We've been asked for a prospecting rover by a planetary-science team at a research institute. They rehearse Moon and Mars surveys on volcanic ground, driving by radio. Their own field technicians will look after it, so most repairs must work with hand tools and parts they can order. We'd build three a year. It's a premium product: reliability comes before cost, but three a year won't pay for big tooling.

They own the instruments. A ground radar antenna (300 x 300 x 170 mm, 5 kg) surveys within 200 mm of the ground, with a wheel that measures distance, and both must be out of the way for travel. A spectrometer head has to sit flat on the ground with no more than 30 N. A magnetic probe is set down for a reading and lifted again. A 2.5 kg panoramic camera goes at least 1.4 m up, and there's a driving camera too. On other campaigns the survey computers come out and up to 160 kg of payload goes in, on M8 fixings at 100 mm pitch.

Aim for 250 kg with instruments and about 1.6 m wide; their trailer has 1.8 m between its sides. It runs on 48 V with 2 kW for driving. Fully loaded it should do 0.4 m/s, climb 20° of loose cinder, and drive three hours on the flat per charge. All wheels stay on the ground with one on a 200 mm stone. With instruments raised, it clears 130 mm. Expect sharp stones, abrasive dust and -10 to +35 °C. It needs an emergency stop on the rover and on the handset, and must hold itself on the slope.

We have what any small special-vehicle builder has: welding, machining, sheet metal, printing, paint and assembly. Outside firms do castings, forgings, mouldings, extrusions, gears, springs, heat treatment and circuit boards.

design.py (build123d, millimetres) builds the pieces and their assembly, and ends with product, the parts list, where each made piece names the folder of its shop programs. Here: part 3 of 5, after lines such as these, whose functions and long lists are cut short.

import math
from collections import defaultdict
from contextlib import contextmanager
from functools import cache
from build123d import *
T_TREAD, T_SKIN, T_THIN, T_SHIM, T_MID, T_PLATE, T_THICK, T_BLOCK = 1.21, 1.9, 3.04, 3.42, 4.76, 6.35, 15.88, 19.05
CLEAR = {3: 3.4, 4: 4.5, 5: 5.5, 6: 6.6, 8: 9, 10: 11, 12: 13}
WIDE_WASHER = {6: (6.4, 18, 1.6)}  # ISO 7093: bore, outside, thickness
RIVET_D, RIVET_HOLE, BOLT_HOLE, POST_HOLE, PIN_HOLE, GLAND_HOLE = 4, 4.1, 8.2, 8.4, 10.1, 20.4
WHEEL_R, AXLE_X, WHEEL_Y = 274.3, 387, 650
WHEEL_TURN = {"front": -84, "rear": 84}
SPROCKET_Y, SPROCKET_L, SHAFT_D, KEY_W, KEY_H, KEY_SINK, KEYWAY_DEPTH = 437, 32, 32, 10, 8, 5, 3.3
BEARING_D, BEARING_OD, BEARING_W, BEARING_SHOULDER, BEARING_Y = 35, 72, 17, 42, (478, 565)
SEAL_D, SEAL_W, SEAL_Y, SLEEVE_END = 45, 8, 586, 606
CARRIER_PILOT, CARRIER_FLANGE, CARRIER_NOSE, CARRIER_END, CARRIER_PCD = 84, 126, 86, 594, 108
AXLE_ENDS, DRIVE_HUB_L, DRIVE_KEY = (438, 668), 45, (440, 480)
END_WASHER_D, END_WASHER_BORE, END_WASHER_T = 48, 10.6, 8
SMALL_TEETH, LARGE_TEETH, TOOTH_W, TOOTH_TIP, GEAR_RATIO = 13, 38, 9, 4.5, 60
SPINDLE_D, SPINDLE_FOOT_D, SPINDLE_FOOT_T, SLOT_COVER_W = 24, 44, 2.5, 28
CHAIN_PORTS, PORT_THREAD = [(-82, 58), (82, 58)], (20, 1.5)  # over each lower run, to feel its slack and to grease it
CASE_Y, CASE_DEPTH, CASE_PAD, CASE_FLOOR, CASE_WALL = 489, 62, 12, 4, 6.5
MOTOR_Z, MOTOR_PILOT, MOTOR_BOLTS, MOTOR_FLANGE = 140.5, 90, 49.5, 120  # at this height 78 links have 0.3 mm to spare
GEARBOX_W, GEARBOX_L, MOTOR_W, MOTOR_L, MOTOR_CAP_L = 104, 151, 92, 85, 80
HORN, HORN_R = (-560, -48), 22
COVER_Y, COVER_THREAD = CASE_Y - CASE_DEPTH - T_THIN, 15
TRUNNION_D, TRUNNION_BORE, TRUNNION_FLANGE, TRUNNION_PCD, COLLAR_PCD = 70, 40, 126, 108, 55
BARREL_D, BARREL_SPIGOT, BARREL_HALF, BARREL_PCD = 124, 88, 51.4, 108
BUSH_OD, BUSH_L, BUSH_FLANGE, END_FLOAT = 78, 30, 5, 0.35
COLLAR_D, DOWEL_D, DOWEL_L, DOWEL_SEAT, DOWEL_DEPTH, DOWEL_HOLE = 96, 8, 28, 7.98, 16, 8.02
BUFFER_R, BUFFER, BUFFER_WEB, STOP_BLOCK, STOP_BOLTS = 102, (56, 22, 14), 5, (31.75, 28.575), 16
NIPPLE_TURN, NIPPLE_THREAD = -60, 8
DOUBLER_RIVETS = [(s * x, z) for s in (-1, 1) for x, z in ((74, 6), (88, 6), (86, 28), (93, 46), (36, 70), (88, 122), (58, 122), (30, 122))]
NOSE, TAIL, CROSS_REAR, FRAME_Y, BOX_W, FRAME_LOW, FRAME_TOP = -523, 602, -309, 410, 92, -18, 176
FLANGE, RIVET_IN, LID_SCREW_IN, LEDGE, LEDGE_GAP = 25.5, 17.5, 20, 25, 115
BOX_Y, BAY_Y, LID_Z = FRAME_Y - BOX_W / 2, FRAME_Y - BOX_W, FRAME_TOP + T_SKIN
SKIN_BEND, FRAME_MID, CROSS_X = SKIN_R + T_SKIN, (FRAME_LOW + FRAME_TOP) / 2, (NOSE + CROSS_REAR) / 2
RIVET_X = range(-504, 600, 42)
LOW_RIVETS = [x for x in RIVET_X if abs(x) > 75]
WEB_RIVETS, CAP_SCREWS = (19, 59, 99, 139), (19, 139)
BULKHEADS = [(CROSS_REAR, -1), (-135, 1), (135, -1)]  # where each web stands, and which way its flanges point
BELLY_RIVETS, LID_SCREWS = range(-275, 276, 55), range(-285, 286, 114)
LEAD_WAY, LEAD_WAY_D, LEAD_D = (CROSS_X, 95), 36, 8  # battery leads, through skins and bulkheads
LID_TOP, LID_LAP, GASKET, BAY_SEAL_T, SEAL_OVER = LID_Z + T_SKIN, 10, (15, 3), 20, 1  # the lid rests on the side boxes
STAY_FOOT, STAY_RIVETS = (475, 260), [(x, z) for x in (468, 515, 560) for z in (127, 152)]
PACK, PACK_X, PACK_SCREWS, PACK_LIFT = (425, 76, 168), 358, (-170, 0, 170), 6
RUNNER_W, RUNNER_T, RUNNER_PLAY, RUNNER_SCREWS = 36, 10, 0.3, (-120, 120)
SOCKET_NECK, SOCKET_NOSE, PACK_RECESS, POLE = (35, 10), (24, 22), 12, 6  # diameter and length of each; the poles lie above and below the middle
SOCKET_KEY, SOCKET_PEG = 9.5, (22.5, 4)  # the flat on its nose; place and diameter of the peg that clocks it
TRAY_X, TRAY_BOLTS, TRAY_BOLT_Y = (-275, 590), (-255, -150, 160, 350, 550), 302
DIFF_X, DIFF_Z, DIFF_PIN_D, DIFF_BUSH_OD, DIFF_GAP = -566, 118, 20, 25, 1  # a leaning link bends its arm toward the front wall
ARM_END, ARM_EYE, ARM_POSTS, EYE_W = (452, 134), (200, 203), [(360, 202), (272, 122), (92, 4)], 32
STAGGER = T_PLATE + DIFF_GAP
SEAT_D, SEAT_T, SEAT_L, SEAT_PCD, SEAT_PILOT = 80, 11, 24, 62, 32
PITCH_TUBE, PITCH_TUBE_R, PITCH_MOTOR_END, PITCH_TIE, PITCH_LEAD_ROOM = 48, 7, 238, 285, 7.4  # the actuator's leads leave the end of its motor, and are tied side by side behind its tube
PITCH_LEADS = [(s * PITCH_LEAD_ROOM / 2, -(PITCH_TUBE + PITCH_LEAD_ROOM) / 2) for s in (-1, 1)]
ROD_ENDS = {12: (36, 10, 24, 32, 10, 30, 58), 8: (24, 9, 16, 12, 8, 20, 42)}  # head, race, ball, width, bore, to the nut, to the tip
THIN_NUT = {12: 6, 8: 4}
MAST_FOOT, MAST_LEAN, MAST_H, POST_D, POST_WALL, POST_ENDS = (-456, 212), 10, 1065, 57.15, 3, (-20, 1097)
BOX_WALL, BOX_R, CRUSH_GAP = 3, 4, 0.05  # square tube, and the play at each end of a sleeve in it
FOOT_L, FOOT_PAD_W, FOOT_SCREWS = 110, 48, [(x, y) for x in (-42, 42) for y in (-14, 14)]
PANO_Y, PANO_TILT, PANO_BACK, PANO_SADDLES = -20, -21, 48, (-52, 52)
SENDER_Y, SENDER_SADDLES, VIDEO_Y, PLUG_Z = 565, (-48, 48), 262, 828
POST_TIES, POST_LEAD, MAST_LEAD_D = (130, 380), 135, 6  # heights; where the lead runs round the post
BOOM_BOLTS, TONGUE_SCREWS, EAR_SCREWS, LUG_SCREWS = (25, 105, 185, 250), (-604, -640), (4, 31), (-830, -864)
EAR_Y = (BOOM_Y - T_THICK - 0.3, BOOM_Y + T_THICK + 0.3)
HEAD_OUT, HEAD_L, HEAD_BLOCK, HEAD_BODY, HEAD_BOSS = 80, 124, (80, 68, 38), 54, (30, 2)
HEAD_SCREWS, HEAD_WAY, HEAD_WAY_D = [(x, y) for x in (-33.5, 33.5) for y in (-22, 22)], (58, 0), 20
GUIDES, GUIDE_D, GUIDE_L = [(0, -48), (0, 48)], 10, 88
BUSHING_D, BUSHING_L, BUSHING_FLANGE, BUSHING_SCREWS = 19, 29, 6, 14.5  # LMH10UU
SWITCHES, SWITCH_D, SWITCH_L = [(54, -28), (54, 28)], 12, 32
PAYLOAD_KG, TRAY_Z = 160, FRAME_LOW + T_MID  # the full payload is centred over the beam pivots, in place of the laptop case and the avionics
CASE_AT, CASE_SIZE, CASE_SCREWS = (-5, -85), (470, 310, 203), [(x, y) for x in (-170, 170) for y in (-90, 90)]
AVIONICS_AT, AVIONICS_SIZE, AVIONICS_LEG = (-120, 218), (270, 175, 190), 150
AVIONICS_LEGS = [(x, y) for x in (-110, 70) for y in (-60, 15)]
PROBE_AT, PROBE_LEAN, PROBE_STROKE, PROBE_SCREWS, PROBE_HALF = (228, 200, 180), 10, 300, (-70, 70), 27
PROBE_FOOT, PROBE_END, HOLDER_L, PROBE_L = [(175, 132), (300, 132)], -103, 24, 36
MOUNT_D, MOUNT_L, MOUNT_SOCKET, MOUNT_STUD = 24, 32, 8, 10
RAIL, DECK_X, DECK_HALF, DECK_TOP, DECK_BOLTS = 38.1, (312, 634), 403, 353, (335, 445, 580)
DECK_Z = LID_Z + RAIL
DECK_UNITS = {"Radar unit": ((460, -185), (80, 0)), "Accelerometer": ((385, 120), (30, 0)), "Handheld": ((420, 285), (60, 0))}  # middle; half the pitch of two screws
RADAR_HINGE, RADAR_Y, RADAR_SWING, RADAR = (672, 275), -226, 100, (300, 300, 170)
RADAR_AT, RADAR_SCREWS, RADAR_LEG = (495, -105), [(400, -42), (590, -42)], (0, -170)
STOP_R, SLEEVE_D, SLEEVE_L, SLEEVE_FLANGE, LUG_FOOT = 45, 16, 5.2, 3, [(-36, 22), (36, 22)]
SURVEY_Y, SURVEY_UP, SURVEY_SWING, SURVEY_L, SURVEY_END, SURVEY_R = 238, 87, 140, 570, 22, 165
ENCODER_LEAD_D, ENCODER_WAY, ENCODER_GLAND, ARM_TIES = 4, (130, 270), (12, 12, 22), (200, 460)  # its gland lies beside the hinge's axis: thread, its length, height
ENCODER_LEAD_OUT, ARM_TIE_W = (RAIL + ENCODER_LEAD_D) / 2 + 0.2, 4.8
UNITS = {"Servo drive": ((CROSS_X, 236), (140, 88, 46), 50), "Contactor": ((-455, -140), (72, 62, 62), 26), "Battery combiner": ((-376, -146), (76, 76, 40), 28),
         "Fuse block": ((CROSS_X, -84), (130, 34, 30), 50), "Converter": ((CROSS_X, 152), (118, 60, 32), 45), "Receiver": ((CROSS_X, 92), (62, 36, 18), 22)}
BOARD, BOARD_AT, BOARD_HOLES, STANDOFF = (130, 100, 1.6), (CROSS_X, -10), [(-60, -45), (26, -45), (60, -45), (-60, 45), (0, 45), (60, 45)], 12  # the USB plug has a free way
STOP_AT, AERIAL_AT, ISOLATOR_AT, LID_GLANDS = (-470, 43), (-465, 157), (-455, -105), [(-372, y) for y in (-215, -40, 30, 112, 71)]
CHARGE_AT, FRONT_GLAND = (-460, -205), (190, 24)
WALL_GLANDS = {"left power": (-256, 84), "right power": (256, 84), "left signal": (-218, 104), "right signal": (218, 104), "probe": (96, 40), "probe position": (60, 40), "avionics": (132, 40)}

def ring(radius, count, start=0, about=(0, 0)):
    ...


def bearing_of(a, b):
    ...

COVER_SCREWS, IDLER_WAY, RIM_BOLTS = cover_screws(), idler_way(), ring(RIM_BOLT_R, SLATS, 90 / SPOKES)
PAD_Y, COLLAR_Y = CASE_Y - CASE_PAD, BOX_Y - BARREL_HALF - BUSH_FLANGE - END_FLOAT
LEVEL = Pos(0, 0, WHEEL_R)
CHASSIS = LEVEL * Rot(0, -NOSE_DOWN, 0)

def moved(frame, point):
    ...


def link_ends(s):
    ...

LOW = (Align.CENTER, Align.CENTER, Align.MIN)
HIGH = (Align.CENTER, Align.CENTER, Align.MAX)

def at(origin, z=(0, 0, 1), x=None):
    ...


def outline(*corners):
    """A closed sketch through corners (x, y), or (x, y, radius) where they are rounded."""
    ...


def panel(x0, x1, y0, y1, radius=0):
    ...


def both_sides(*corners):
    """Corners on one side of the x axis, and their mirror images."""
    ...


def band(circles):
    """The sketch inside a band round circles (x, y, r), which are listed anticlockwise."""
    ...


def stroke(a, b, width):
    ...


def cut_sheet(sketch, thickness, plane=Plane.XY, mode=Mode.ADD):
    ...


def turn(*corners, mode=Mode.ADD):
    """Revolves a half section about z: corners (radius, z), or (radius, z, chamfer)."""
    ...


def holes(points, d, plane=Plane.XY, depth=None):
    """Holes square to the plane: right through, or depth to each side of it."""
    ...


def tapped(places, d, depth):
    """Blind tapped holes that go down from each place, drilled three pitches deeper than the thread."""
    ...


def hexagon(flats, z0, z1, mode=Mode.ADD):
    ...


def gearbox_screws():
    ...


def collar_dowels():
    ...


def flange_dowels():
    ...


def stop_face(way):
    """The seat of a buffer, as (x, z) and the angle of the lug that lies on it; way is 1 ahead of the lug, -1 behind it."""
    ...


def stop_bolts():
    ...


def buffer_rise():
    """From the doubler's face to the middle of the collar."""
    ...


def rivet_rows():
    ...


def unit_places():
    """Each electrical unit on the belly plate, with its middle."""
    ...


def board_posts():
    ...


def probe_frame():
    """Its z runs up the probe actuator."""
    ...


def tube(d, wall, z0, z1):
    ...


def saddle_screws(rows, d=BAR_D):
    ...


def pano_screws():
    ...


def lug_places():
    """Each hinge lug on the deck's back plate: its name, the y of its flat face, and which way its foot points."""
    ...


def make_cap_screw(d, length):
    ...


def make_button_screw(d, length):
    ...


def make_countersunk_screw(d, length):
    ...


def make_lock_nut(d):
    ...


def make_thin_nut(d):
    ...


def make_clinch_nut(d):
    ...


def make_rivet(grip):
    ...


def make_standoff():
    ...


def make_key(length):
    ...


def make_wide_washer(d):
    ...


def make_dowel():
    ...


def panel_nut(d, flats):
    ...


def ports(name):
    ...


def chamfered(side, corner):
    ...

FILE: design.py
def make_motor_stator():
    with BuildPart() as part:
        cut_sheet(chamfered(MOTOR_W, 14), MOTOR_L, Plane.XY.offset(GEARBOX_L))
        turn((0, GEARBOX_L), (10.2, GEARBOX_L), (10.2, GEARBOX_L + 8), (26, GEARBOX_L + 8), (26, GEARBOX_L + MOTOR_L - 8), (7.7, GEARBOX_L + MOTOR_L - 8), (7.7, GEARBOX_L + MOTOR_L), (0, GEARBOX_L + MOTOR_L), mode=Mode.SUBTRACT)
        with Locations((0, -MOTOR_W / 2, GEARBOX_L + 40)):
            Box(44, 24, 34)  # sockets for power and feedback
    return part.part


def make_motor_rotor():
    z0, z1 = GEARBOX_L + 8.2, GEARBOX_L + MOTOR_L - 8.2
    with BuildPart() as part:
        turn((0, 101), (10, 101), (10, z0), (25.5, z0), (25.5, z1), (7.5, z1), (7.5, z1 + 74), (0, z1 + 74))
    return part.part


def make_motor_brake():
    with BuildPart() as part:
        tube(80, 32.3, GEARBOX_L + MOTOR_L, GEARBOX_L + MOTOR_L + 40)
    return part.part


def make_motor_encoder():
    with BuildPart() as part:
        tube(56, 20.3, GEARBOX_L + MOTOR_L + 40, GEARBOX_L + MOTOR_L + 68)
    return part.part


def make_motor_cover():
    z = GEARBOX_L + MOTOR_L
    with BuildPart() as part:
        cut_sheet(chamfered(MOTOR_W + 6, 9), MOTOR_CAP_L, Plane.XY.offset(z))
        chamfer(part.edges().group_by(Axis.Z)[-1], 3)
        with Locations((0, 0, z + MOTOR_CAP_L)), GridLocations(14, 0, 6, 1):
            Box(7, MOTOR_W + 6, 4, mode=Mode.SUBTRACT)  # between its ribs
        cut_sheet(chamfered(MOTOR_W - 4, 12), MOTOR_CAP_L - 4, Plane.XY.offset(z), Mode.SUBTRACT)
    return part.part


def make_actuator_housing():
    """Rear eye at the origin, stroke along x, y up; the motor lies under the tube."""
    with BuildPart() as part:
        cut_sheet(outline((28, -84, 12), (PITCH_MOTOR_END, -84, 10), (PITCH_MOTOR_END, -24, 4), (102, -24), (102, 30, 6), (28, 30, 12)), 68, Plane.XY.offset(-34))
        chamfer(part.edges().filter_by(Plane.XY), 3)
        ports("Actuator housing")
        cut_sheet(stroke((0, 0), (30, 0), 30), EYE_W - 0.3, Plane.XY.offset(0.15 - EYE_W / 2))
        holes([(0, 0)], PIN_HOLE)
    return part.part


def make_actuator_tube():
    half = PITCH_TUBE / 2
    with BuildPart() as part:
        cut_sheet(panel(-half, half, -half, half, PITCH_TUBE_R), 243, Plane.YZ.offset(102))
        with Locations(*[(102, 0, s * half) for s in (1, -1)]):
            Box(229, 6, 5, align=(Align.MIN, Align.CENTER, Align.CENTER), mode=Mode.SUBTRACT)  # slots for the limit switches
        cut_sheet(panel(-half, half, -half, half) - panel(-23, 23, -23, 23, 6), 1.5, Plane.YZ.offset(331), Mode.SUBTRACT)  # seam of the end cap
        holes([(0, 0)], 30.2, Plane.YZ)
    return part.part


def make_actuator_rod():
    eye = 2 * ARM_EYE[0]
    with BuildPart() as part:
        with Locations((135, 0, 0)):
            Cylinder(15, eye + 14 - 135, rotation=(0, 90, 0), align=LOW)
        cut_sheet(stroke((eye - 6, 0), (eye, 0), 31), EYE_W - 0.3, Plane.XY.offset(0.15 - EYE_W / 2))
        holes([(eye, 0)], PIN_HOLE)
    return part.part


def make_probe_actuator():
    """Its rod leaves toward -z; the motor lies ahead of the tube."""
    with BuildPart() as part:
        cut_sheet(panel(-26, 26, -PROBE_HALF, PROBE_HALF, 8), 350, Plane.XY.offset(-95))
        cut_sheet(panel(-56, 30, -32, 32, 20), 60, Plane.XY.offset(205))
        cut_sheet(stroke((0, 268), (0, 255), 22), 20, Plane.XZ.offset(-10))
        holes([(0, 0)], 20.2, Plane.XY.offset(65), 161)
        tapped([at((0, -PROBE_HALF, z), (0, -1, 0)) for z in PROBE_SCREWS], 6, 10)
    return part.part


def make_probe_motor():
    with BuildPart() as part:
        turn((0, 60), (24, 60, 6), (28, 90), (28, 205), (0, 205))
        ports("Probe motor")
    return part.part


def make_probe_rod():
    with BuildPart() as part:
        turn((0, PROBE_END - MOUNT_SOCKET + 1), (3, PROBE_END - MOUNT_SOCKET + 1, 0.5), (3, PROBE_END), (10, PROBE_END, 1), (10, 225), (0, 225))
    return part.part


def make_probe():
    """Magnetic susceptibility loop, with its stud up."""
    with BuildPart() as part:
        turn((0, -PROBE_L), (25, -PROBE_L, 4), (25, -14, 4), (16, -8), (16, 0), (3, 0), (3, 12), (0, 12))
    return part.part


# Bought instruments and electrics

def enclosure(size, radius, screws, d, depth=10):
    """A box that stands on z = 0, tapped from below."""
    length, width, high = size
    cut_sheet(panel(-length / 2, length / 2, -width / 2, width / 2, radius), high)
    tapped([at((x, y, 0), (0, 0, -1)) for x, y in screws], d, depth)


def pair(dx, dy=0):
    return [(-dx, -dy), (dx, dy)]


def make_electrical_unit(name):
    _, size, pitch = UNITS[name]
    with BuildPart() as part:
        enclosure((*size[:2], size[2] - 8), 3, pair(pitch), 4, 6 if size[2] > 25 else 5)
        with Locations((0, 0, size[2] - 8)):
            Box(size[0] * 0.7, size[1] * 0.4, 8, align=LOW)  # terminals
    return part.part


def make_battery_pack():
    """Its groove rides on the runner, and its keyed recess holds the contacts; it is drawn out by its handle."""
    end, groove, (nose, _) = PACK[0] / 2, RUNNER_T - PACK_LIFT, SOCKET_NOSE
    with BuildPart() as part:
        enclosure(PACK, 6, [(x, 0) for x in PACK_SCREWS], 6, groove + 10)
        cut_sheet(panel(-end, end, -RUNNER_W / 2 - RUNNER_PLAY, RUNNER_W / 2 + RUNNER_PLAY), groove, mode=Mode.SUBTRACT)
        with BuildSketch(Plane((-end, 0, LEAD_WAY[1] - FRAME_LOW - PACK_LIFT), x_dir=(0, 1, 0), z_dir=(1, 0, 0))):
            Circle(nose / 2 + 1)
            add(panel(-nose, -SOCKET_KEY - 1, -nose, nose), mode=Mode.SUBTRACT)
        extrude(amount=PACK_RECESS, mode=Mode.SUBTRACT)
        cut_sheet(outline((end, 30), (end + 26, 30, 10), (end + 26, 146, 10), (end, 146), (end, 138), (end + 20, 138, 4), (end + 20, 38, 4), (end, 38)), 20, Plane.XZ.offset(-10))
    return part.part


def make_pack_socket():
    """Meets the pack's contacts as the pack slides home; a peg clocks it in the bulkhead, and a flat keys its nose."""
    (neck, back), (nose, reach), (peg_at, peg) = SOCKET_NECK, SOCKET_NOSE, SOCKET_PEG
    with BuildPart() as part:
        turn((0, -back), (neck / 2, -back), (neck / 2, 0), (26, 0), (26, 4), (nose / 2, 4), (nose / 2, reach, 1.5), (0, reach))
        cut_sheet(panel(-nose, nose, SOCKET_KEY, nose), reach, Plane.XY.offset(4), Mode.SUBTRACT)
        with Locations((peg_at, 0)):
            Cylinder(peg / 2, T_SKIN - 0.1, align=HIGH)
        holes(pair(POLE), LEAD_D + 0.4)  # each lead ends in a contact at the nose
    return part.part


def make_socket_nut():
    return panel_nut(SOCKET_NECK[0], 44)


def panel_switch(*knob):
    with BuildPart() as part:
        turn((0, -48), (10.5, -48), (10.5, -14), (11, -14), (11, 0), (15, 0), (15, 8), *knob)
    return part.part


def make_stop_button():
    return panel_switch((10, 8), (10, 22), (20, 26), (20, 33), (14, 37), (0, 38))


def make_charge_socket():
    """With its cap on"""
    return panel_switch((12, 8), (12, 11), (14, 11), (14, 24, 2), (0, 24))


def make_isolator():
    with BuildPart() as part:
        add(panel_switch((30, 8), (30, 16), (22, 26), (0, 26)))
        cut_sheet(both_sides((-52, 6, 3), (52, 6, 3)), 18, Plane.XY.rotated((0, 0, 90)).offset(26))
    return part.part


def make_aerial():
    with BuildPart() as part:
        turn((0, -14), (8, -14), (8, 0), (14, 0), (14, 50), (9, 58), (9, 238), (6, 243), (0, 243))
    return part.part


def make_laptop_case():
    length, width, high = CASE_SIZE
    with BuildPart() as part:
        enclosure(CASE_SIZE, 32, CASE_SCREWS, 8, 14)
        fillet(part.edges().group_by(Axis.Z)[-1], 22)
        cut_sheet(panel(-length / 2 - 5, length / 2 + 5, -width / 2 - 5, width / 2 + 5, 37), 14, Plane.XY.offset(high - 62))
        ports("Laptop case")
    return part.part


def make_avionics_box():
    with BuildPart() as part:
        enclosure(AVIONICS_SIZE, 5, [], 8)
        holes(AVIONICS_LEGS, 8, depth=16)
        ports("Avionics box")
    return part.part


def make_avionics_lid():
    length, width, _ = AVIONICS_SIZE
    with BuildPart() as part:
        cut_sheet(panel(-length / 2 - 2, length / 2 + 2, -width / 2 - 2, width / 2 + 2, 6), 4)
        with Locations((0, 0, 4)), GridLocations((length - 16) / 2, width - 16, 3, 2):
            Cylinder(3.5, 1.6, align=LOW)  # its screws
    return part.part


def make_radar_unit():
    with BuildPart() as part:
        enclosure((225, 250, 72), 16, pair(*DECK_UNITS["Radar unit"][1]), 4)
        fillet(part.edges().group_by(Axis.Z)[-1], 8)
        cut_sheet(panel(-60, 70, -85, 95, 5), 3, Plane.XY.offset(70), Mode.SUBTRACT)  # screen
        with Locations(*[(-85, y, 72) for y in range(-75, 90, 30)]):
            Box(16, 20, 3)  # keys
        ports("Radar unit")
    return part.part


def make_sunshade():
    """Folded flat behind the radar unit's screen."""
    with BuildPart() as part:
        cut_sheet(panel(74, 112, -118, 118, 10), 16, Plane.XY.offset(72))
    return part.part


def make_accelerometer():
    with BuildPart() as part:
        enclosure((95, 58, 32), 5, pair(*DECK_UNITS["Accelerometer"][1]), 4)
        chamfer(part.edges().group_by(Axis.Z)[-1], 2)
    return part.part


def make_handheld():
    with BuildPart() as part:
        enclosure((176, 100, 42), 22, pair(*DECK_UNITS["Handheld"][1]), 4)
        fillet(part.edges().group_by(Axis.Z)[-1], 9)
        cut_sheet(panel(-25, 60, -32, 32, 3), 3, Plane.XY.offset(40), Mode.SUBTRACT)
        ports("Handheld")
    return part.part


def antenna_sockets():
    return [at((u - RADAR_AT[0], w - RADAR_AT[1], s * RADAR[1] / 2), (0, 0, s)) for u, w in RADAR_SCREWS for s in (1, -1)]


def make_radar_antenna():
    """Lies with x rearward and y up."""
    with BuildPart() as part:
        Box(RADAR[0], RADAR[2], RADAR[1])
        fillet(part.edges(), 12)
        with Locations((0, RADAR[2] / 2, 0)):
            Cylinder(15, 36, rotation=(-90, 0, 0), align=LOW)  # socket
        tapped(antenna_sockets(), 6, 14)
    return part.part


def make_survey_hub():
    """Spindle and encoder; z = 0 lies on the arm."""
    with BuildPart() as part:
        turn((0, 0), (26, 0, 2), (26, 20, 2), (10, 20), (10, 64.4), (14, 64.4), (14, 69), (0, 69))
        tapped([at((0, 0, 0), (0, 0, -1))], 10, 18)
    return part.part


def make_survey_wheel():
    rim = SURVEY_R - 36
    with BuildPart() as part:
        tube(2 * rim, 14, 26, 58)
        tube(48, 13.9, 20.2, 64.2)
        with Locations((0, 0, 42)), PolarLocations((rim + 8) / 2, 5):
            Box(rim - 28, 13, 14)
    return part.part


def make_survey_tyre():
    rim = SURVEY_R - 36
    with BuildPart() as part:
        revolve(Plane.XZ * outline((rim, 26), (SURVEY_R, 18, 18), (SURVEY_R, 66, 18), (rim, 58)), Axis.Z)
    return part.part


def make_spectrometer():
    """Its top is at z = 0, its contact ring at the bottom."""
    (length, wide, high), half = HEAD_BLOCK, HEAD_BODY / 2
    with BuildPart() as part:
        cut_sheet(panel(-length / 2, length / 2, -wide / 2, wide / 2, 4), high, Plane.XY.offset(-high))
        cut_sheet(panel(-half, half, -half, half, 3), HEAD_L - 6, Plane.XY.offset(6 - HEAD_L))
        Cylinder(HEAD_BOSS[0] / 2, HEAD_BOSS[1], align=LOW)
        tube(46, 14, -HEAD_L, 6 - HEAD_L)
        tapped([at((x, y, -high), (0, 0, -1)) for x, y in HEAD_SCREWS], 4, 12)
    return part.part


def make_guide_rod():
    with BuildPart() as part:
        turn((0, 0), (GUIDE_D / 2 - 0.015, 0, 0.5), (GUIDE_D / 2 - 0.015, GUIDE_L, 0.5), (0, GUIDE_L))
        tapped([at((0, 0, 0), (0, 0, -1)), at((0, 0, GUIDE_L))], 5, 12)
    return part.part


def make_guide_bushing():
    """Its flange stands on z = 0."""
    with BuildPart() as part:
        cut_sheet(band([(-BUSHING_SCREWS, 0, 5.5), (0, -0.5, 12), (BUSHING_SCREWS, 0, 5.5), (0, 0.5, 12)]), BUSHING_FLANGE)
        Cylinder(BUSHING_D / 2, BUSHING_L - BUSHING_FLANGE, align=HIGH)
        holes([(0, 0)], GUIDE_D)
        holes(pair(BUSHING_SCREWS), CLEAR[4])
    return part.part


def make_contact_switch():
    """Its face stands a millimetre under the bridge."""
    with BuildPart() as part:
        turn((0, -SWITCH_L), (SWITCH_D / 2, -SWITCH_L, 1), (SWITCH_D / 2, BUSHING_FLANGE - 1, 0.5), (0, BUSHING_FLANGE - 1))
        hexagon(17, 0, 4)
    return part.part


def make_contact_nut():
    return panel_nut(SWITCH_D, 17)


def make_pano_base():
    with BuildPart() as part:
        turn((0, 0), (68, 0), (68, 26), (72, 26), (72, 42, 3), (52, 42), (52, 66, 10), (4, 66), (4, 150), (0, 150))
        tapped([at((x - PANO_BACK, y, 0), (0, 0, -1)) for x, y in pano_screws()], 6, 12)
        ports("Pano base")
    return part.part


def make_pano_window():
    with BuildPart() as part:
        tube(124, 3, 42, 184)
    return part.part


def make_pano_cap():
    """Carries the mirror."""
    with BuildPart() as part:
        turn((0, 150), (10, 152), (34, 168), (46, 184), (66, 184), (66, 194, 3), (0, 200))
    return part.part


def make_transmitter():
    """Hangs from its top, at z = 0."""
    with BuildPart() as part:
        cut_sheet(panel(-88, 88, -108, 108, 16), 92, Plane.XY.offset(-92))
        chamfer(part.edges().filter_by(Plane.XY), 6)
        cut_sheet(panel(-93, 93, -113, 113, 20), 9, Plane.XY.offset(-68))
        cut_sheet(outline((-90, -62), (-112, -48, 8), (-112, 48, 8), (-90, 62), (-86, 62), (-86, 48), (-100, 40), (-100, -40), (-86, -48), (-86, -62)), 16, Plane.XY.offset(-46))  # handle
        with Locations(*[(-90, s * 78, -58) for s in (1, -1)]):
            Box(14, 20, 44)  # latches
        with Locations(*[(x, s * 109, -46) for x in (-52, 0, 52) for s in (1, -1)]):
            Box(6, 8, 78)  # ribs
        tapped([Pos(x, y) for x, y in saddle_screws(SENDER_SADDLES)], 5, 10)
        ports("Transmitter")
    return part.part


def make_transmitter_radio():
    with BuildPart() as part:
        loft([(Plane.XY.offset(z) * panel(-x, x, -y, y, 10)).face() for z, x, y in ((-92, 66, 88), (-124, 80, 102), (-134, 80, 102))], ruled=True)
        with Locations(*[(-50, y, -134) for y in (-72, 0, 72)]):
            Cylinder(5, 40, align=HIGH)
        with Locations(*[(-50, y, -170) for y in (-72, 0, 72)]):
            Cylinder(8, 105, align=HIGH)
    return part.part

def make_video_camera():
    """Its foot lies under the crossbar, at z = 0."""
    with BuildPart() as part:
        cut_sheet(panel(-72, 44, -12, 12, 4), 10, Plane.XY.offset(-10))
        with Locations((-60, 0, -9)):
            Cylinder(9, 40, align=HIGH)
        with Locations((-68, 0, -80)):
            Sphere(44)
            Cylinder(24, 52, rotation=(0, -90, 0), align=LOW)
        holes(saddle_screws([0]), 5, depth=10)
        ports("Video camera")
    return part.part


def make_mast_plug():
    with BuildPart() as part:
        turn((0, -45), (18, -45), (18, -28), (15, -28), (15, 5), (17, 5), (17, 22), (12, 26), (8, 48), (0, 48))
    return part.part


def tie_round(circles, width):
    with BuildPart() as part:
        cut_sheet(band([(x, y, r + 1.4) for x, y, r in circles]), width)
        cut_sheet(band(circles), width, mode=Mode.SUBTRACT)
    return part.part


def tie_round_post(reach, radius):
    return tie_round([(0, 0, POST_D / 2), (POST_D / 2 + reach, 0, radius)], 7)


def make_cable_tie():
    return tie_round_post(18, 15)


def make_lead_tie():
    return tie_round_post(MAST_LEAD_D / 2 + 0.5, MAST_LEAD_D / 2 + 0.5)


def make_arm_tie():
    """Round the survey arm, with the encoder's lead toward -y."""
    corners = [(x, y, BOX_R) for x, y in ring((RAIL / 2 - BOX_R) * math.sqrt(2), 4, -45)]
    return tie_round([*corners, (0, -ENCODER_LEAD_OUT, ENCODER_LEAD_D / 2 + 0.2)], ARM_TIE_W)


def make_actuator_tie():
    """Round the pitch actuator's tube, with its two leads toward -y."""
    corners = [(x, y, PITCH_TUBE_R) for x, y in ring((PITCH_TUBE / 2 - PITCH_TUBE_R) * math.sqrt(2), 4, -45)]
    return tie_round([*corners, *[(*seat, PITCH_LEAD_ROOM / 2) for seat in PITCH_LEADS]], ARM_TIE_W)


# Putting it together: each copy is placed, given to its body and entered in the order of assembly.
# Every screw that has no lock nut is fitted with medium thread-locker.

PLACES, BODIES, JOINS, BENCH, STANDARD = defaultdict(list), defaultdict(list), [], [[]], {}
SIDES = {"left": -1, "right": 1}
UP, DOWN, AHEAD, BEHIND = (0, 0, 1), (0, 0, -1), (-1, 0, 0), (1, 0, 0)


def step(names, way, travel, then=None, **words):
    """then: a further move outward, for what must be brought in round a corner."""
    if not BENCH[-1] or "in_place" in words:
        BENCH[-1].append({"put": names, **words})
    elif then:
        BENCH[-1].append({"put": names, "path": [[round(v * travel, 4) for v in way], [round(v, 4) for v in then]]})
    else:
        BENCH[-1].append({"put": names, "from": [round(v, 5) for v in way], "travel": travel})


class Site:
    """A frame of reference on one body."""

    def __init__(self, body, frame):
        self.body, self.frame = body, frame

    def on(self, place, body=None):
        return Site(body or self.body, self.frame * place)

    def point(self, *point):
        return [round(v, 3) for v in moved(self.frame, point)]

    def way(self, way):
        return moved(self.frame, way) - self.frame.position

    def add(self, piece, place=Location()):
        PLACES[piece].append(self.frame * place)
        BODIES[self.body].append(f"{piece}-{len(PLACES[piece])}")
        return BODIES[self.body][-1]

    def put(self, piece, *places, way=None, travel=60, **words):
        """Each copy comes along way, or else down its own z; those that come the same way share a step."""
        names, steps = [], defaultdict(list)
        for place in places or [Location()]:
            names.append(self.add(piece, place))
            steps[tuple(round(v, 5) for v in (self.way(way) if way else self.on(place).way(UP)))].append(names[-1])
        for direction, together in steps.items():
            step(together, direction, travel, **words)
        return names

    def standard(self, piece, label, shape, places, travel, then=None):
        STANDARD[piece] = (label, shape)
        return self.put(piece, *places, travel=travel, then=then and self.way(then))

    def cap_screws(self, d, length, places, then=None):
        return self.standard(f"Cap screw M{d}x{length}", f"ISO4762 M{d}x{length}", lambda: make_cap_screw(d, length), places, length + 2, then)

    def button_screws(self, d, length, places, then=None):
        return self.standard(f"Button screw M{d}x{length}", f"ISO7380 M{d}x{length}", lambda: make_button_screw(d, length), places, length + 2, then)

    def countersunk_screws(self, d, length, places):
        return self.standard(f"Countersunk screw M{d}x{length}", f"ISO10642 M{d}x{length}", lambda: make_countersunk_screw(d, length), places, length + 2)

    def bolts(self, d, length, grip, places, screw_from=None, nut_from=None):
        self.button_screws(d, length, places, screw_from)
        nuts = [place * Pos(0, 0, -grip) * Rot(180, 0, 0) for place in places]
        self.standard(f"Lock nut M{d}", f"ISO10511 M{d}", lambda: make_lock_nut(d), nuts, round(length - grip + 1, 1), nut_from)

    def rivets(self, grip, places, *sheets):
        """Stainless rivets, upset over their sheets."""
        grip = round(grip, 2)
        names = self.standard(f"Rivet 4x{grip}", f"RIVET 4x{grip}", lambda: make_rivet(grip), places, 10)
        for sheet in sheets:
            join(names, sheet, "stake")

    def wide_washers(self, d, places):
        """Gives the places of the screws on them."""
        self.standard(f"Wide washer M{d}", f"wide washer ISO 7093, bore {WIDE_WASHER[d][0]}", lambda: make_wide_washer(d), places, 5)
        return [place * Pos(0, 0, WIDE_WASHER[d][2]) for place in places]

    def crush_sleeves(self, piece, side, stations, end):
        """Pushed into a square tube along z from the end given, the farthest first; they stand along y."""
        for z in sorted(stations, key=lambda z: -abs(end - z)):
            self.put(piece, at((0, BOX_WALL + CRUSH_GAP - side / 2, z), (0, 1, 0)), way=UP if end > z else DOWN, travel=abs(end - z) + 15)

    def clinch_nuts(self, d, sheet, places):
        """Of the hardened kind, which goes into 7075."""
        join(self.standard(f"Clinch nut M{d}", f"CLINCH M{d}", lambda: make_clinch_nut(d), places, 4), sheet, "press")

    def shaft_end(self, place, travel=30):
        """A washer and a countersunk screw on the end of a shaft; they carry no torque."""
        self.put("End washer", place, travel=travel)
        self.countersunk_screws(10, 25, [place * Pos(0, 0, END_WASHER_T)])

    @contextmanager
    def aside(self, name, way, travel):
        """What is put within is built on the bench, and then comes along way as one."""
        BENCH.append([])
        yield
        steps = BENCH.pop()
        GROUPS.append({"group": name, "steps": steps})
        step(["@" + name], self.way(way), travel)


GROUPS = []


def join(names, other, how):
    JOINS.extend([name, other, how] for name in names)


def across(s, y, x=0, z=0, turn=0, out=1):
    """A place on side s, y from the middle plane, whose z points outboard (or inboard) and whose x is turned up from rearward."""
    return at((x, s * y, z), (0, s * out, 0), (math.cos(math.radians(turn)), 0, math.sin(math.radians(turn))))


def upright(s, y, thickness):
    """For a flat piece drawn with x rearward and y up, which lies from y outboard."""
    return at((0, max(s * y, s * (y + thickness)), 0), (0, -1, 0), (1, 0, 0))


def above(points, z):
    return [Pos(x, y, z) for x, y in points]


def below(points, z):
    return [at((x, y, z), DOWN, (1, 0, 0)) for x, y in points]


def skins(side):
    """The inner and the outer skin of a side box, each with the y of the rivets in its flanges."""
    return [(f"{side.title()} {which} skin-1", SIDES[side] * y) for which, y in zip(("inner", "outer"), rivet_rows())]


def build_side_box(chassis, side, s):
    """Gives its webs, from front to rear, each with the x of its rivets."""
    outboard, inboard, webs = (0, s, 0), (0, -s, 0), []
    with chassis.aside(f"{side} side box", UP, 220):
        outer, = chassis.put(f"{side.title()} outer skin", across(s, FRAME_Y, out=-1))
        for piece, points in (("Pivot doubler", DOUBLER_RIVETS), ("Stay bracket", STAY_RIVETS)):
            plate, = chassis.put(piece, upright(s, FRAME_Y, T_MID), way=outboard, travel=20)
            chassis.rivets(T_SKIN + T_MID, [across(s, FRAME_Y + T_MID, *p) for p in points], plate, outer)
        for piece, (x, way) in zip(["Nose cap"] + ["Bulkhead"] * 3, [(NOSE, 1), *BULKHEADS]):
            with chassis.aside(f"{side} web {len(webs) + 1}", inboard, 100):
                web, = chassis.put(piece, at((x, s * BOX_Y, FRAME_MID), (way, 0, 0), (0, way, 0)))
                if x == BULKHEADS[-1][0]:
                    gland(chassis, at((x, s * BOX_Y, LEAD_WAY[1]), BEHIND, UP), pieces=("Pack socket", "Socket nut"))
                elif piece == "Bulkhead":
                    chassis.put("Lead grommet", at((x, s * BOX_Y, LEAD_WAY[1]), (way, 0, 0)), travel=10)
            webs.append((web, x + way * RIVET_IN))
            chassis.rivets(2 * T_SKIN, [across(s, FRAME_Y, webs[-1][1], z) for z in WEB_RIVETS], outer, web)
        with chassis.aside(f"{side} pivot", inboard, 120):
            shell = chassis.on(across(s, BOX_Y, turn=NIPPLE_TURN))
            barrel, = shell.put("Pivot barrel")
            shell.put("Grease nipple", at((BARREL_D / 2, 0, 0), (1, 0, 0)), travel=10)
            bushes = chassis.put("Pivot bush", *[across(s, BOX_Y + out * BARREL_HALF, out=out) for out in (1, -1)], travel=40)
            join(bushes, barrel, "press")
        chassis.button_screws(8, 20, [across(s, FRAME_Y + T_MID, *p) for p in ring(BARREL_PCD / 2, 6)])
        with chassis.aside(f"{side} inner wall", inboard, 60):
            inner, = chassis.put(f"{side.title()} inner skin", across(s, BAY_Y))
            plate, = chassis.put("Pivot doubler", upright(s, BAY_Y - T_MID, T_MID), way=inboard, travel=20)
            chassis.rivets(T_SKIN + T_MID, [across(s, BAY_Y - T_MID, *p, out=-1) for p in DOUBLER_RIVETS], plate, inner)
            chassis.put("Lead grommet", across(s, BAY_Y, *LEAD_WAY), travel=10)
            for way in (1, -1):
                (x, z), angle = stop_face(way)
                block = chassis.on(across(s, BAY_Y - T_MID, x, z, angle + (180 if way == s else 0), out=-1))
                with block.aside(f"{side} stop {(3 - way) // 2}", UP, 20):
                    block.put("Stop block")
                    seat = at((0, 0, buffer_rise()), (0, 1, 0), (1, 0, 0))
                    block.put("Buffer", seat, travel=10)
                    block.button_screws(6, 16, [seat * Pos(0, 0, BUFFER_WEB)])
            chassis.bolts(10, 50, STOP_BLOCK[1] + T_MID + T_SKIN, [across(s, BAY_Y - T_MID - STOP_BLOCK[1], *p, out=-1) for p in stop_bolts()])
        chassis.button_screws(8, 20, [across(s, BAY_Y - T_MID, *p, out=-1) for p in ring(BARREL_PCD / 2, 6)])
        for bush, out in zip(bushes, (1, -1)):
            join(chassis.put("Pivot seal", across(s, BOX_Y + out * (BARREL_HALF + BUSH_FLANGE), out=out), travel=10), bush, "press")
        for web, x in webs[2:]:
            chassis.rivets(2 * T_SKIN, [across(s, BAY_Y, x, z, out=-1) for z in WEB_RIVETS], inner, web)
        floor, = chassis.put("Tail floor", Pos(0, 0, FRAME_LOW - T_SKIN) if s > 0 else Pos(0, 0, FRAME_LOW) * Rot(180, 0, 0), way=DOWN, travel=70)
        for sheet, y in skins(side):
            chassis.rivets(2 * T_SKIN, below([(x, y) for x in LOW_RIVETS if x > 0], FRAME_LOW - T_SKIN), floor, sheet)
    return webs


def build_frame(chassis):
    floor = FRAME_LOW - T_SKIN
    belly, = chassis.put("Belly plate", Pos(0, 0, floor))
    join(chassis.standard(f"Standoff M3x{STANDOFF}", f"STANDOFF M3x{STANDOFF}", make_standoff, above(board_posts(), floor), 15), belly, "press")
    webs = {side: build_side_box(chassis, side, s) for side, s in SIDES.items()}
    for k, (piece, x, way) in enumerate((("Front wall", NOSE, 1), ("Rear wall", CROSS_REAR, -1))):
        with chassis.aside(piece.lower(), UP, 220):
            wall, = chassis.put(piece, at((x, 0, 0), (way, 0, 0), (0, way, 0)))
            chassis.clinch_nuts(5, wall, below([(x + way * LID_SCREW_IN, y) for y in LID_SCREWS], FRAME_TOP - T_SKIN))
            seat = chassis.on(at((x + way * T_SKIN, 0, DIFF_Z), (way, 0, 0), (0, 1, 0)))
            seat.put("Pin seat", travel=40)
            seat.button_screws(6, 12, below(ring(SEAT_PCD / 2, 4, 45), -T_SKIN))
            if x == NOSE:
                chassis.put("Boom ear", *[upright(s, y - T_THICK / 2, T_THICK) for s in (-1, 1) for y in EAR_Y], way=AHEAD, travel=20)
                chassis.button_screws(8, 16, [at((NOSE + T_SKIN, s * y, z), BEHIND) for s in (-1, 1) for y in EAR_Y for z in EAR_SCREWS])
                gland(chassis, at((x, *FRONT_GLAND), AHEAD))
            else:
                for y, z in WALL_GLANDS.values():
                    gland(chassis, at((x, y, z), BEHIND))
        for side, s in SIDES.items():
            chassis.rivets(3 * T_SKIN, [across(s, BAY_Y - T_SKIN, x + way * RIVET_IN, z, out=-1) for z in WEB_RIVETS], wall, webs[side][k][0])
        chassis.rivets(2 * T_SKIN, below([(x + way * RIVET_IN, y) for y in BELLY_RIVETS], floor), belly, wall)
    for side, s in SIDES.items():
        box = chassis.on(Pos(0, s * BOX_Y, 0))
        for sheet, y in skins(side):
            chassis.rivets(2 * T_SKIN, below([(x, y) for x in LOW_RIVETS if x < 0], floor), belly, sheet)
        with box.aside(f"{side} top", UP, 40):
            top, = box.put("Top plate", Pos(0, 0, FRAME_TOP))
            box.clinch_nuts(6, top, below([(MAST_FOOT[0] + x, y) for x, y in FOOT_SCREWS] + [(x, 0) for x in DECK_BOLTS], FRAME_TOP))
        for sheet, y in skins(side):
            chassis.rivets(2 * T_SKIN, above([(x, y) for x in RIVET_X], LID_Z), top, sheet)
        box.put("Pack runner", Pos(PACK_X, 0, FRAME_LOW), way=BEHIND, travel=470)
        box.button_screws(5, 10, below([(PACK_X + x, 0) for x in RUNNER_SCREWS], floor))
        box.put("Battery pack", Pos(PACK_X, 0, FRAME_LOW + PACK_LIFT), way=BEHIND, travel=470)
        box.button_screws(6, 20, below([(PACK_X + x, 0) for x in PACK_SCREWS], floor))
        with box.aside(f"{side} battery door", BEHIND, 40):
            door, = box.put("Battery door", at((TAIL, 0, FRAME_MID), AHEAD, (0, -1, 0)))
            box.clinch_nuts(5, door, [across(k, BOX_W / 2 - 2 * T_SKIN, TAIL - RIVET_IN, z, out=-1) for k in (1, -1) for z in CAP_SCREWS])
        box.button_screws(5, 8, [across(k, BOX_W / 2, TAIL - RIVET_IN, z) for k in (1, -1) for z in CAP_SCREWS])


def gland(site, place, sheet=T_SKIN, pieces=("Cable gland", "Gland nut")):
    site.put(pieces[0], place, travel=15)
    site.put(pieces[1], place * Pos(0, 0, -sheet) * Rot(180, 0, 0), travel=10)


def build_electrics(chassis):
    floor = FRAME_LOW - T_SKIN
    for side, s in SIDES.items():
        for way in (1, -1):
            seal = chassis.add("Bay seal", at((CROSS_X, s * (BAY_Y - BAY_SEAL_T / 2) + way * BAY_SEAL_T / 2, 0), (0, -way, 0), (way, 0, 0)))
            path = [(0, -s * 24, 0), (-way * 45, 0, 0), (0, 0, 220)]
            BENCH[-1].append({"put": [seal], "path": [[round(v, 4) for v in chassis.way(move)] for move in path]})
            join([seal], f"{side.title()} inner skin-1", "glue")
    for name, (x, y) in unit_places():
        chassis.put(name, Pos(x, y, FRAME_LOW), travel=210)
        chassis.button_screws(4, 6, below([(x + dx, y) for dx, _ in pair(UNITS[name][2])], floor))
    chassis.put("Control board", Pos(*BOARD_AT, floor + STANDOFF), travel=210)
    chassis.button_screws(3, 6, above(board_posts(), floor + STANDOFF + BOARD[2]))
    chassis.put("Differential pin", at((NOSE, 0, DIFF_Z), AHEAD), travel=260)
    chassis.shaft_end(at((CROSS_REAR, 0, DIFF_Z), BEHIND))
    for wall, x in (("Front wall-1", NOSE + LID_SCREW_IN), ("Rear wall-1", CROSS_REAR - LID_SCREW_IN)):
        join(chassis.put("Lid gasket", Pos(x, 0, FRAME_TOP + (T_SKIN - GASKET[1]) / 2), travel=10), wall, "glue")
    with chassis.aside("lid", UP, 70):
        chassis.put("Lid", Pos(0, 0, LID_Z))
        for piece, nut, point in (("Stop button", "Switch nut", STOP_AT), ("Isolator", "Switch nut", ISOLATOR_AT), ("Charge socket", "Switch nut", CHARGE_AT), ("Aerial", "Aerial nut", AERIAL_AT)):
            chassis.put(piece, Pos(*point, LID_TOP))
            chassis.put(nut, *below([point], LID_Z))
        for place in above(LID_GLANDS, LID_TOP):
            gland(chassis, place)
    chassis.button_screws(5, 10, above([(x, y) for x in (NOSE + LID_SCREW_IN, CROSS_REAR - LID_SCREW_IN) for y in LID_SCREWS], LID_TOP))


def key(site, z0, z1):
    STANDARD[f"Key 10x8x{z1 - z0}"] = (f"parallel key DIN 6885 A 10x8x{z1 - z0}", lambda: make_key(z1 - z0))
    return site.put(f"Key 10x8x{z1 - z0}", at((SHAFT_D / 2 - KEY_SINK, 0, z0), (1, 0, 0), UP), travel=10)


def build_axle(beam, side, s, end, x):
    """Carrier, bearings and axle as one cartridge, bolted to the chain case."""
    fixed, axle = beam.on(across(s, 0, x)), beam.on(across(s, 0, x, 0, WHEEL_TURN[end]), f"{side} {end} wheel")

    def bearing(y, way):
        rings = [fixed.add("Bearing outer ring", Pos(0, 0, y)), axle.add("Bearing inner ring", Pos(0, 0, y))]
        step(rings, fixed.way(way), 130)
        join(rings[:1], carrier, "press")
        return rings[1]

    with fixed.aside(f"{side} {end} axle", UP, 70):
        carrier, = fixed.put("Bearing carrier")
        inner = bearing(BEARING_Y[0], DOWN)
        shaft, = axle.put("Axle", travel=170)
        join([inner, bearing(BEARING_Y[1], UP)], shaft, "press")
        join(fixed.put("Lip seal", Pos(0, 0, SEAL_Y), travel=100), carrier, "press")
        axle.put("Seal sleeve", travel=100)
        axle.put("Axle spacer", Pos(0, 0, SPROCKET_Y + SPROCKET_L), way=DOWN)
    fixed.cap_screws(8, 20, above(ring(CARRIER_PCD / 2, 6), CASE_Y + 10))
    axle.put("Axle sprocket", Pos(0, 0, SPROCKET_Y) if x < 0 else Pos(0, 0, SPROCKET_Y + SPROCKET_L) * Rot(180, 0, 0), way=DOWN)
    axle.shaft_end(*below([(0, 0)], SPROCKET_Y))


def build_beam(chassis, side, s):
    beam, inboard, outboard = Site(f"{side} beam", LEVEL), (0, -s, 0), (0, s, 0)
    with beam.aside(f"{side} beam", outboard, 220):
        beam.put(f"{side.title()} chain case", across(s, CASE_Y, out=-1))
        for end, x in (("front", -AXLE_X), ("rear", AXLE_X)):
            build_axle(beam, side, s, end, x)
        motor = beam.on(across(s, CASE_Y, 0, MOTOR_Z, 0 if s < 0 else 180))
        drive = beam.on(across(s, 0, 0, MOTOR_Z, 90), f"{side} drive")
        unit = [motor.add(piece) for piece in ("Gearbox", "Motor stator", "Motor brake", "Motor encoder", "Motor cover")]
        unit += [drive.add("Gearbox output", Pos(0, 0, CASE_Y)), motor.on(Location(), f"{side} rotor").add("Motor rotor")]
        step(unit, motor.way(UP), 70)
        beam.cap_screws(8, 20, [across(s, CASE_Y + 10, *p) for p in gearbox_screws()])
        join(key(drive, *DRIVE_KEY), unit[5], "press")
        drive.put("Drive sprocket", Pos(0, 0, SPROCKET_Y), way=DOWN)
        drive.shaft_end(*below([(0, 0)], SPROCKET_Y))
        for way, y in ((1, SPROCKET_Y + SPROCKET_L - TOOTH_W / 2), (-1, SPROCKET_Y + TOOTH_W / 2)):
            lean = bearing_of(*[(way * x, z) for x, z in IDLER_WAY])
            idler = beam.on(across(s, PAD_Y, way * IDLER_WAY[0][0], IDLER_WAY[0][1], lean, out=-1))
            idler.put("Idler spindle", travel=70)
            idler.put("Slot cover", *below([(0, 0)], -CASE_PAD), travel=10)
            idler.button_screws(10, 30, below([(0, 0)], -CASE_PAD - T_MID))
            idler.put("Idler", Pos(0, 0, SPINDLE_FOOT_T))
            beam.put("Chain", at((0, s * y, 0), (0, -way, 0), (way, 0, 0)), in_place="opened")
        beam.put("Chain plug", *[across(s, CASE_Y, *p) for p in CHAIN_PORTS], travel=12)
        with beam.aside(f"{side} trunnion", outboard, 220):
            trunnion, = beam.put("Trunnion", across(s, 0, turn=0 if s < 0 else 180))
            dowels = [across(s, COLLAR_Y + DOWEL_L / 2, *p, out=-1) for p in collar_dowels()] + [across(s, CASE_Y + 10, *p, out=-1) for p in flange_dowels()]
            join(beam.standard(f"Dowel {DOWEL_D}x{DOWEL_L}", f"ISO2338 {DOWEL_D}x{DOWEL_L}", make_dowel, dowels, 20), trunnion, "press")
        beam.cap_screws(8, 20, [across(s, CASE_Y + 10, *p) for p in ring(TRUNNION_PCD / 2, 6)])
        beam.put("Case cover", upright(s, COVER_Y, T_THIN), way=inboard, travel=145)
        beam.button_screws(6, 16, [across(s, COVER_Y, *p, out=-1) for p in COVER_SCREWS])
        beam.put("Thrust washer", across(s, COVER_Y, out=-1), travel=145)
    with beam.aside(f"{side} collar", inboard, 30):
        beam.put("Stop collar", upright(s, COLLAR_Y - T_BLOCK, T_BLOCK))
        beam.put("Collar grommet", across(s, COLLAR_Y, out=-1), travel=15)
    beam.cap_screws(8, 35, [across(s, COLLAR_Y - T_BLOCK, *p, out=-1) for p in ring(COLLAR_PCD / 2, 6)])


def rod_end(site, size, centre, toward, pin, ball_body=None):
    """Screws a rod end, with its lock nut, into the rod that runs from centre toward the other end; its ball lies along pin."""
    along, pin = (toward - centre).normalized(), Vector(pin)
    STANDARD[f"Thin nut M{size}"] = (f"ISO4035 M{size}", lambda: make_thin_nut(size))
    with site.aside(f"rod end {len(PLACES['Link end']) + len(PLACES['Stay end']) + 1}", -along, 30):
        name = "Link" if size == 12 else "Stay"
        square = (pin - along * pin.dot(along)).normalized()
        step([site.add(f"{name} end", at(centre, square, along)), site.on(Location(), ball_body).add(f"{name} ball", at(centre, pin))], UP, 0)
        site.put(f"Thin nut M{size}", at(centre + along * ROD_ENDS[size][5], along, along.cross(square)), travel=35)


def rod_start(ends, size):
    """Where the rod between two rod ends begins, with z along it and y level."""
    along = (ends[1] - ends[0]).normalized()
    return at(ends[0] + along * (ROD_ENDS[size][5] + THIN_NUT[size]), along, Vector(UP).cross(along).cross(along))


def arm_face(s):
    """x of the rear face of an arm: the two arms interleave on their pin."""
    return DIFF_X + EYE_W / 2 + T_PLATE + (STAGGER if s > 0 else 0)


def arm_bolt(arm, s, point, travel=40):
    """Fills the fork beside an eye, and bolts it."""
    y, z = s * point[0], DIFF_Z + point[1]
    arm.put("Eye spacer", at((DIFF_X + s * EYE_W / 2, y, z), (s, 0, 0)), way=UP, travel=travel)
    arm.bolts(10, 70, EYE_W + STAGGER + 2 * T_PLATE, [at((arm_face(s), y, z), BEHIND)])


def build_differential(chassis):
    wide = EYE_W + STAGGER + T_PLATE
    with chassis.aside("differential", AHEAD, 90):
        for side, s in SIDES.items():
            arm = Site(f"{side} arm", CHASSIS)
            with arm.aside(f"{side} arm", (0, s, 0), 70):
                for x in (arm_face(s), arm_face(s) - wide):
                    cheek, = arm.put("Arm cheek", at((x - (T_PLATE if s > 0 else 0), 0, DIFF_Z), (s, 0, 0), (0, s, 0)), way=AHEAD, travel=20)
                    join(arm.put("Arm bush", at((x, 0, DIFF_Z), BEHIND), travel=12), cheek, "press")
                    if x == arm_face(s):
                        arm.put("Arm post", *[at((x - T_PLATE, s * u, DIFF_Z + w), AHEAD) for u, w in ARM_POSTS], travel=10)
                arm.bolts(8, 65, wide + T_PLATE, [at((arm_face(s), s * u, DIFF_Z + w), BEHIND) for u, w in ARM_POSTS])
    chassis.shaft_end(at((arm_face(-1) - wide - T_PLATE - 0.2, 0, DIFF_Z), AHEAD))
    case = Site("actuator", CHASSIS * at((DIFF_X, ARM_EYE[0], DIFF_Z + ARM_EYE[1]), AHEAD, (0, -1, 0)))
    step([case.add("Actuator housing"), case.add("Actuator tube"), case.on(Location(), "actuator rod").add("Actuator rod")], chassis.way(UP), 130)
    join(["Actuator tube-1"], case.put("Actuator tie", at((PITCH_TIE, 0, 0), (1, 0, 0), (0, 1, 0)), in_place="tied")[0], "tie")
    for side, s in SIDES.items():
        arm, link, beam, (top, foot) = Site(f"{side} arm", CHASSIS), Site(f"{side} link", CHASSIS), Site(f"{side} beam", LEVEL), link_ends(s)
        arm_bolt(arm, s, ARM_EYE)
        with link.aside(f"{side} link", (-0.5, s * 0.2, -1), 0):
            link.put("Link rod", rod_start((top, foot), 12))
            rod_end(link, 12, top, foot, BEHIND, arm.body)
            rod_end(link, 12, foot, top, (0, 1, 0), beam.body)
        BENCH[-1][-1] = {"put": [f"@{side} link"], "path": [list(chassis.way((0, 0, -48))), list(chassis.way((-90, 0, 0)))]}
        arm_bolt(arm, s, ARM_END)
        beam.put("Horn spacer", *[across(s, ARM_END[0] + out * EYE_W / 2, *HORN, out=out) for out in (1, -1)], way=AHEAD, travel=40)
        beam.bolts(10, 80, CASE_DEPTH + T_THIN, [across(s, COVER_Y, *HORN, out=-1)])


def build_payload(chassis):
    ledge_screws = [(x, s * TRAY_BOLT_Y) for x in TRAY_BOLTS for s in (1, -1)]
    with chassis.aside("payload", UP, 420):
        tray, = chassis.put("Payload tray", Pos(0, 0, FRAME_LOW))
        chassis.clinch_nuts(6, tray, above(ledge_screws, TRAY_Z))
        chassis.put("Laptop case", Pos(*CASE_AT, TRAY_Z))
        box = chassis.on(Pos(*AVIONICS_AT, 0))
        top = TRAY_Z + AVIONICS_LEG
        with box.aside("avionics", UP, 30):
            step([box.add("Avionics box", Pos(0, 0, top)), box.add("Avionics lid", Pos(0, 0, top + AVIONICS_SIZE[2]))], UP, 0)
            box.put("Avionics leg", *above(AVIONICS_LEGS, TRAY_Z), way=DOWN, travel=20)
        chassis.button_screws(8, 16, below([(CASE_AT[0] + x, CASE_AT[1] + y) for x, y in CASE_SCREWS] + [(AVIONICS_AT[0] + x, AVIONICS_AT[1] + y) for x, y in AVIONICS_LEGS], FRAME_LOW))
        chassis.put("Probe bracket", at((0, PROBE_AT[1] - PROBE_HALF, 0), (0, -1, 0), (1, 0, 0)), way=UP)
        chassis.bolts(6, 20, 2 * T_MID, above(PROBE_FOOT, TRAY_Z + T_MID))
        case = chassis.on(probe_frame())
        rod = case.on(Location(), "probe")
        with case.aside("probe", UP, 240):
            step([case.add("Probe actuator"), case.add("Probe motor", Pos(-54.2, 0, 0)), rod.add("Probe rod")], UP, 0)
            rod.put("Spring mount", Pos(0, 0, PROBE_END), way=DOWN, travel=15)
            rod.put("Probe holder", Pos(0, 0, PROBE_END - MOUNT_L - HOLDER_L), way=DOWN, travel=20)
            rod.put("Probe", Pos(0, 0, PROBE_END - MOUNT_L - HOLDER_L), way=DOWN, travel=15)
        case.button_screws(6, 12, [at((0, -PROBE_HALF - T_MID, z), (0, -1, 0)) for z in PROBE_SCREWS])
    chassis.button_screws(6, 12, below(ledge_screws, FRAME_LOW - T_SKIN))


def sleeves(site, points, y, way):
    """Through a lug whose flat face is 0.2 from y."""
    site.put("Hinge sleeve", *[at((x, y + way * SLEEVE_L, z), (0, way, 0)) for x, z in points], travel=12)


def sleeve_bolts(site, points, y, way, length, grip):
    """Sleeves, bolted to what lies beyond y."""
    sleeves(site, points, y, way)
    site.bolts(10, length, grip + SLEEVE_L + SLEEVE_FLANGE, [at((x, y - way * grip, z), (0, -way, 0)) for x, z in points])


def build_deck(chassis):
    with chassis.aside("deck", UP, 60):
        chassis.put("Deck", Pos(0, 0, DECK_Z))
        gland(chassis, at((DECK_X[1], *ENCODER_WAY), BEHIND), T_MID, ("Encoder gland", "Encoder gland nut"))
        for piece, y, way in lug_places():
            chassis.put(piece, at((RADAR_HINGE[0], y, RADAR_HINGE[1]), (0, way, 0), (1, 0, 0)), way=BEHIND, travel=30)
            chassis.bolts(6, 20, 2 * T_MID, [at((DECK_X[1] - T_MID, y + way * out, RADAR_HINGE[1] + up), AHEAD) for up, out in LUG_FOOT])
        for piece, ((x, y), pitch) in DECK_UNITS.items():
            place = Pos(x, y, DECK_Z + T_MID)
            step([chassis.add(piece, place)] + ([chassis.add("Sunshade", place)] if piece == "Radar unit" else []), chassis.way(UP), 30)
            chassis.button_screws(4, 12, below([(x + dx, y + dy) for dx, dy in pair(*pitch)], DECK_Z))
        for s in (-1, 1):
            rail = chassis.on(at((0, s * BOX_Y, LID_Z + RAIL / 2), BEHIND, (0, 1, 0)))
            rail.put("Deck rail", way=(0, -1, 0), travel=20)
            rail.crush_sleeves("Rail sleeve", RAIL, DECK_BOLTS, DECK_X[0])
    chassis.button_screws(6, 50, above([(x, s * BOX_Y) for x in DECK_BOLTS for s in (1, -1)], DECK_Z + T_MID))


def radar_site():
    """u rearward and w upward from the hinge of the lowered frame, and z to the left."""
    return Site("radar frame", CHASSIS * at((RADAR_HINGE[0], RADAR_Y, RADAR_HINGE[1]), (0, -1, 0), (1, 0, 0)) * Rot(0, 0, RADAR_SWING))


def survey_site():
    """z along the arm, y to the right."""
    return Site("survey arm", CHASSIS * Pos(RADAR_HINGE[0], SURVEY_Y, RADAR_HINGE[1]) * Rot(0, 90 - SURVEY_UP, 0))
